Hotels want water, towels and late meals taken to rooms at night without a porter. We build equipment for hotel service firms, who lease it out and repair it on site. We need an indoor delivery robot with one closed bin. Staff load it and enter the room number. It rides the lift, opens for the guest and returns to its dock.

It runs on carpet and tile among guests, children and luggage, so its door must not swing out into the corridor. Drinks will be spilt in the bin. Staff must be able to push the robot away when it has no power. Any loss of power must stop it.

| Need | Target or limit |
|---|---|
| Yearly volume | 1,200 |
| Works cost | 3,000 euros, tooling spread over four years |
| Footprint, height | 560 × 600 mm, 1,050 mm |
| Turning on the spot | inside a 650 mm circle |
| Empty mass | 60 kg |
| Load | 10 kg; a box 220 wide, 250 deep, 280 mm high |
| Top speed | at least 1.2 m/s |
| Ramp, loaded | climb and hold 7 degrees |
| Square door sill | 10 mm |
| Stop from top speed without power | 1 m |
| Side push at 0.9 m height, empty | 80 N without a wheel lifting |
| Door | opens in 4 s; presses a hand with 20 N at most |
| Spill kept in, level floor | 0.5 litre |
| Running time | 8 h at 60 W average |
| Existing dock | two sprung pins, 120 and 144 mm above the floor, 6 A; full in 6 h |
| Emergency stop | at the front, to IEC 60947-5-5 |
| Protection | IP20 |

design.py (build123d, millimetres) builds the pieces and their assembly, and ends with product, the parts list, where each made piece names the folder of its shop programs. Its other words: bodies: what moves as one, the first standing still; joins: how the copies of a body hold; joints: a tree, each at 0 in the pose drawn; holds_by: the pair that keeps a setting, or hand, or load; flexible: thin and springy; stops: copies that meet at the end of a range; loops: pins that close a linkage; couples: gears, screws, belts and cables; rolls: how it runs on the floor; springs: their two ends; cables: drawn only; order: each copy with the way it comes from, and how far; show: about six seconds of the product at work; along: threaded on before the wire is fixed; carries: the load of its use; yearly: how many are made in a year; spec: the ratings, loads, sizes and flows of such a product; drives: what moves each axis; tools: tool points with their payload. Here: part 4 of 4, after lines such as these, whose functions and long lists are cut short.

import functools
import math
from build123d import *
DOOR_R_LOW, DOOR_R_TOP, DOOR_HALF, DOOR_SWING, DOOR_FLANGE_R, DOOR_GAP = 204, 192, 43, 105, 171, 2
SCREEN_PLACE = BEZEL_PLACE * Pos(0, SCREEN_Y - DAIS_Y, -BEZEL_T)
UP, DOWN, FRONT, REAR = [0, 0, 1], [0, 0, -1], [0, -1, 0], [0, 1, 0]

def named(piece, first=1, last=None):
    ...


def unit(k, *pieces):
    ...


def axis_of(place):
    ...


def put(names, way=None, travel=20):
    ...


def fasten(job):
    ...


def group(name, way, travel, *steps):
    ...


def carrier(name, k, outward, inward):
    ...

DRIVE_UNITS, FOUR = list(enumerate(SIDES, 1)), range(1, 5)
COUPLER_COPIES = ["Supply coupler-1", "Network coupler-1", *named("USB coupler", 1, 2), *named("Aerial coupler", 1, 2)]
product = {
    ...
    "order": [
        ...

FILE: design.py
        *group("charge panel", UP, 140, put("Contact carrier-1"), put(named("Charge contact", 1, 2), REAR), fasten("contacts"), put(named("Nut M3", 1, 4), FRONT),
               put("Rear panel-1", FRONT), fasten("contact carrier"), put("Push button-1", REAR, 45), put("Push button nut-1", FRONT, 35),
               put(unit(1, "Release body", "Release knob"), FRONT, 35), fasten("release")),
        fasten("rear panel"),
        put("Tray-1", UP, 100), put("Navigation computer-1", UP, 100), fasten("computer"), put(named("Long standoff", 7, 10), UP, 100),
        put("Tray-2", UP, 60), fasten("tray"), put(named("Board standoff", 1, 8), UP, 60),
        put(["Power board-1", "Controller board-1"], UP, 50), fasten("power board"), fasten("controller board"),
        put("Battery-1", FRONT, 300),
        *group("stop panel", FRONT, 150, put("Front panel-1"), put("Battery pad-1", REAR), put(["Stop button body-1", "Stop button head-1"], FRONT, 45),
               put("Stop button nut-1", REAR), put("Stop button contacts-1", REAR)),
        fasten("front panel"),
        put(named("Chassis pillar", 1, 4), UP, 140), fasten("pillar feet"),
        *group("deck", UP, 30, put("Deck-1"), put(named("Slot post", 1, 4), UP), fasten("post feet"), put([*named("Thin grommet", 1, 2), "Trunk grommet-1"], UP),
               put(["Laser scanner-1", "Inertial sensor-1", *named("Liner standoff", 1, 12)], UP, 70), fasten("scanner"), fasten("inertial"),
               put([*named("Loom clip", 1, 3), "Sonar plug-1"], DOWN), fasten("sonar plug")),
        fasten("deck"), put("Lower liner-1", UP, 50), fasten("lower liner"),
        *group("front base", FRONT, 270, put("Front base shell-1"), *[put(unit(k, "Ultrasonic head", "Ultrasonic sleeve"), REAR) for k in (1, 2)]),
        put("Rear base shell-1", REAR, 270), fasten("base shells"),
        *group("tower", UP, 40, put("Body floor-1"), put(named("Shelf pillar", 1, 4), UP), fasten("shelf pillar feet"),
               put("Trunk grommet-2", UP), put("Upper liner-1", DOWN), fasten("upper liner"), put(named("Depth camera", 1, 2), DOWN), fasten("cameras"),
               put(named("Speaker", 1, 2) + named("Board standoff", 9, 12), UP, 50), fasten("speakers"), put("Door board-1", UP, 50), fasten("door board"),
               put("Bulkhead-1", UP, 170), fasten("bulkhead"), put(COUPLER_COPIES, UP),
               put("Shelf-1", UP), fasten("shelf"), put("Arc rail-1", UP), fasten("lower rail"), *[put(unit(k, "Door buffer", "Door buffer washer"), UP) for k in (1, 2)],
               fasten("door buffers"), put("Thin grommet-3", UP), put(named("Sump foot", 1, 2), UP),
               *[put(f"Upright-{k}", UP, 180) for k in FOUR], fasten("upright feet")),  # one by one through the shelf, whose square holes keep them from turning
        fasten("floor"),
        {"group": "door motor", "steps": [put(["Door motor-1", "Door motor shaft-1"]), put("Motor bracket-1", UP, 40), fasten("door motor")]},
        put("@door motor") | {"path": [[0, 0, -40], [150, -150, 0]]}, fasten("motor bracket"),
        put(named("Slot nut", 1, 4), UP, 330),
        *group("bin", UP, 380, put("Bin-1"), put("Bin lip-1", FRONT, 60), put("Sump-1", DOWN),
               put("Brush strip-1", [-1, 0, 0]), put("Brush strip-2", [1, 0, 0]), put(named("Riser clip", 1, 2), REAR)),
        fasten("bin"), *[put(copy) | {"path": [[0, 0, 20], [0, -380, 0]]} for copy in ("Grate-1", "Bin mat-1")],
        {"group": "door", "steps": [put("Door-1"), put("Magnet-1", DOWN), put("Sector gear-1", DOWN), *carrier("lower carrier", 1, DOWN, UP), *carrier("upper carrier", 2, UP, DOWN)]},
        put("@door") | {"path": [[0, 0, 5.5], [-150, -260, 0]]},
        put("Hall switch-1") | {"path": [[0, 0, -40], [0, -100, 0]]}, put("Hall switch-2") | {"path": [[0, 0, -40], [100, 0, 0]]}, put(named("Thin nut M8", 1, 2), DOWN, 30),
        put("Pinion-1", UP, 40), fasten("pinion"),
        *group("top plate", UP, 30, put("Top plate-1"), put("Arc rail-2", DOWN), fasten("upper rail"), put("Thin grommet-4", UP),
               put(named("Board standoff", 13, 16) + named("Aerial", 1, 2), UP), put("Screen computer-1", UP), fasten("screen board")),
        fasten("top plate"),
        put("Skirt-1", DOWN, 100), put(named("Washer M4", 1, 4), DOWN, 50), fasten("skirt"),
        *group("body shell", UP, 640, put("Body shell-1"), put("Door frame-1", REAR, 60)), fasten("body shell"),
        *group("light", UP, 70, put("Diffuser-1"), put("LED strip-1", UP)), fasten("diffuser"),
        *group("top cover", UP, 70, put("Top cover-1"), put("Screen tape-1", UP, 40), put(named("Bezel magnet", 1, 4), UP),
               put("Flange tape-1", UP, 40), put(unit(1, "Touchscreen", "Touchscreen frame", "Touchscreen gasket"), axis_of(SCREEN_PLACE), 40)),
        fasten("top cover"),
        *group("bezel", UP, 50, put("Screen bezel-1"), put(named("Bezel magnet", 5, 8), DOWN)),
    ],
    "show": [{"light": True, "seconds": 0.2}, {"move": {"roll": 270}, "seconds": 0.6}, {"move": {"roll": 300, "left suspension": 4}, "seconds": 0.15},
             {"move": {"roll": 330, "left suspension": 0}, "seconds": 0.15}, {"move": {"roll": 600}, "seconds": 0.6},
             {"move": {"door": DOOR_SWING}, "seconds": 2.8}, {"move": {"door": 0}, "seconds": 2.8},
             {"move": {"roll": 540, **{f"caster swivel {k}": 180 for k in FOUR}}, "seconds": 0.4}, {"move": {"roll": 0}, "seconds": 1.1}],
    "spec": {"size": [504, 532, 944], "grams": 52000, "volts": 25.9, "watts": 60, "run_hours": 8, "ip": 20},
}
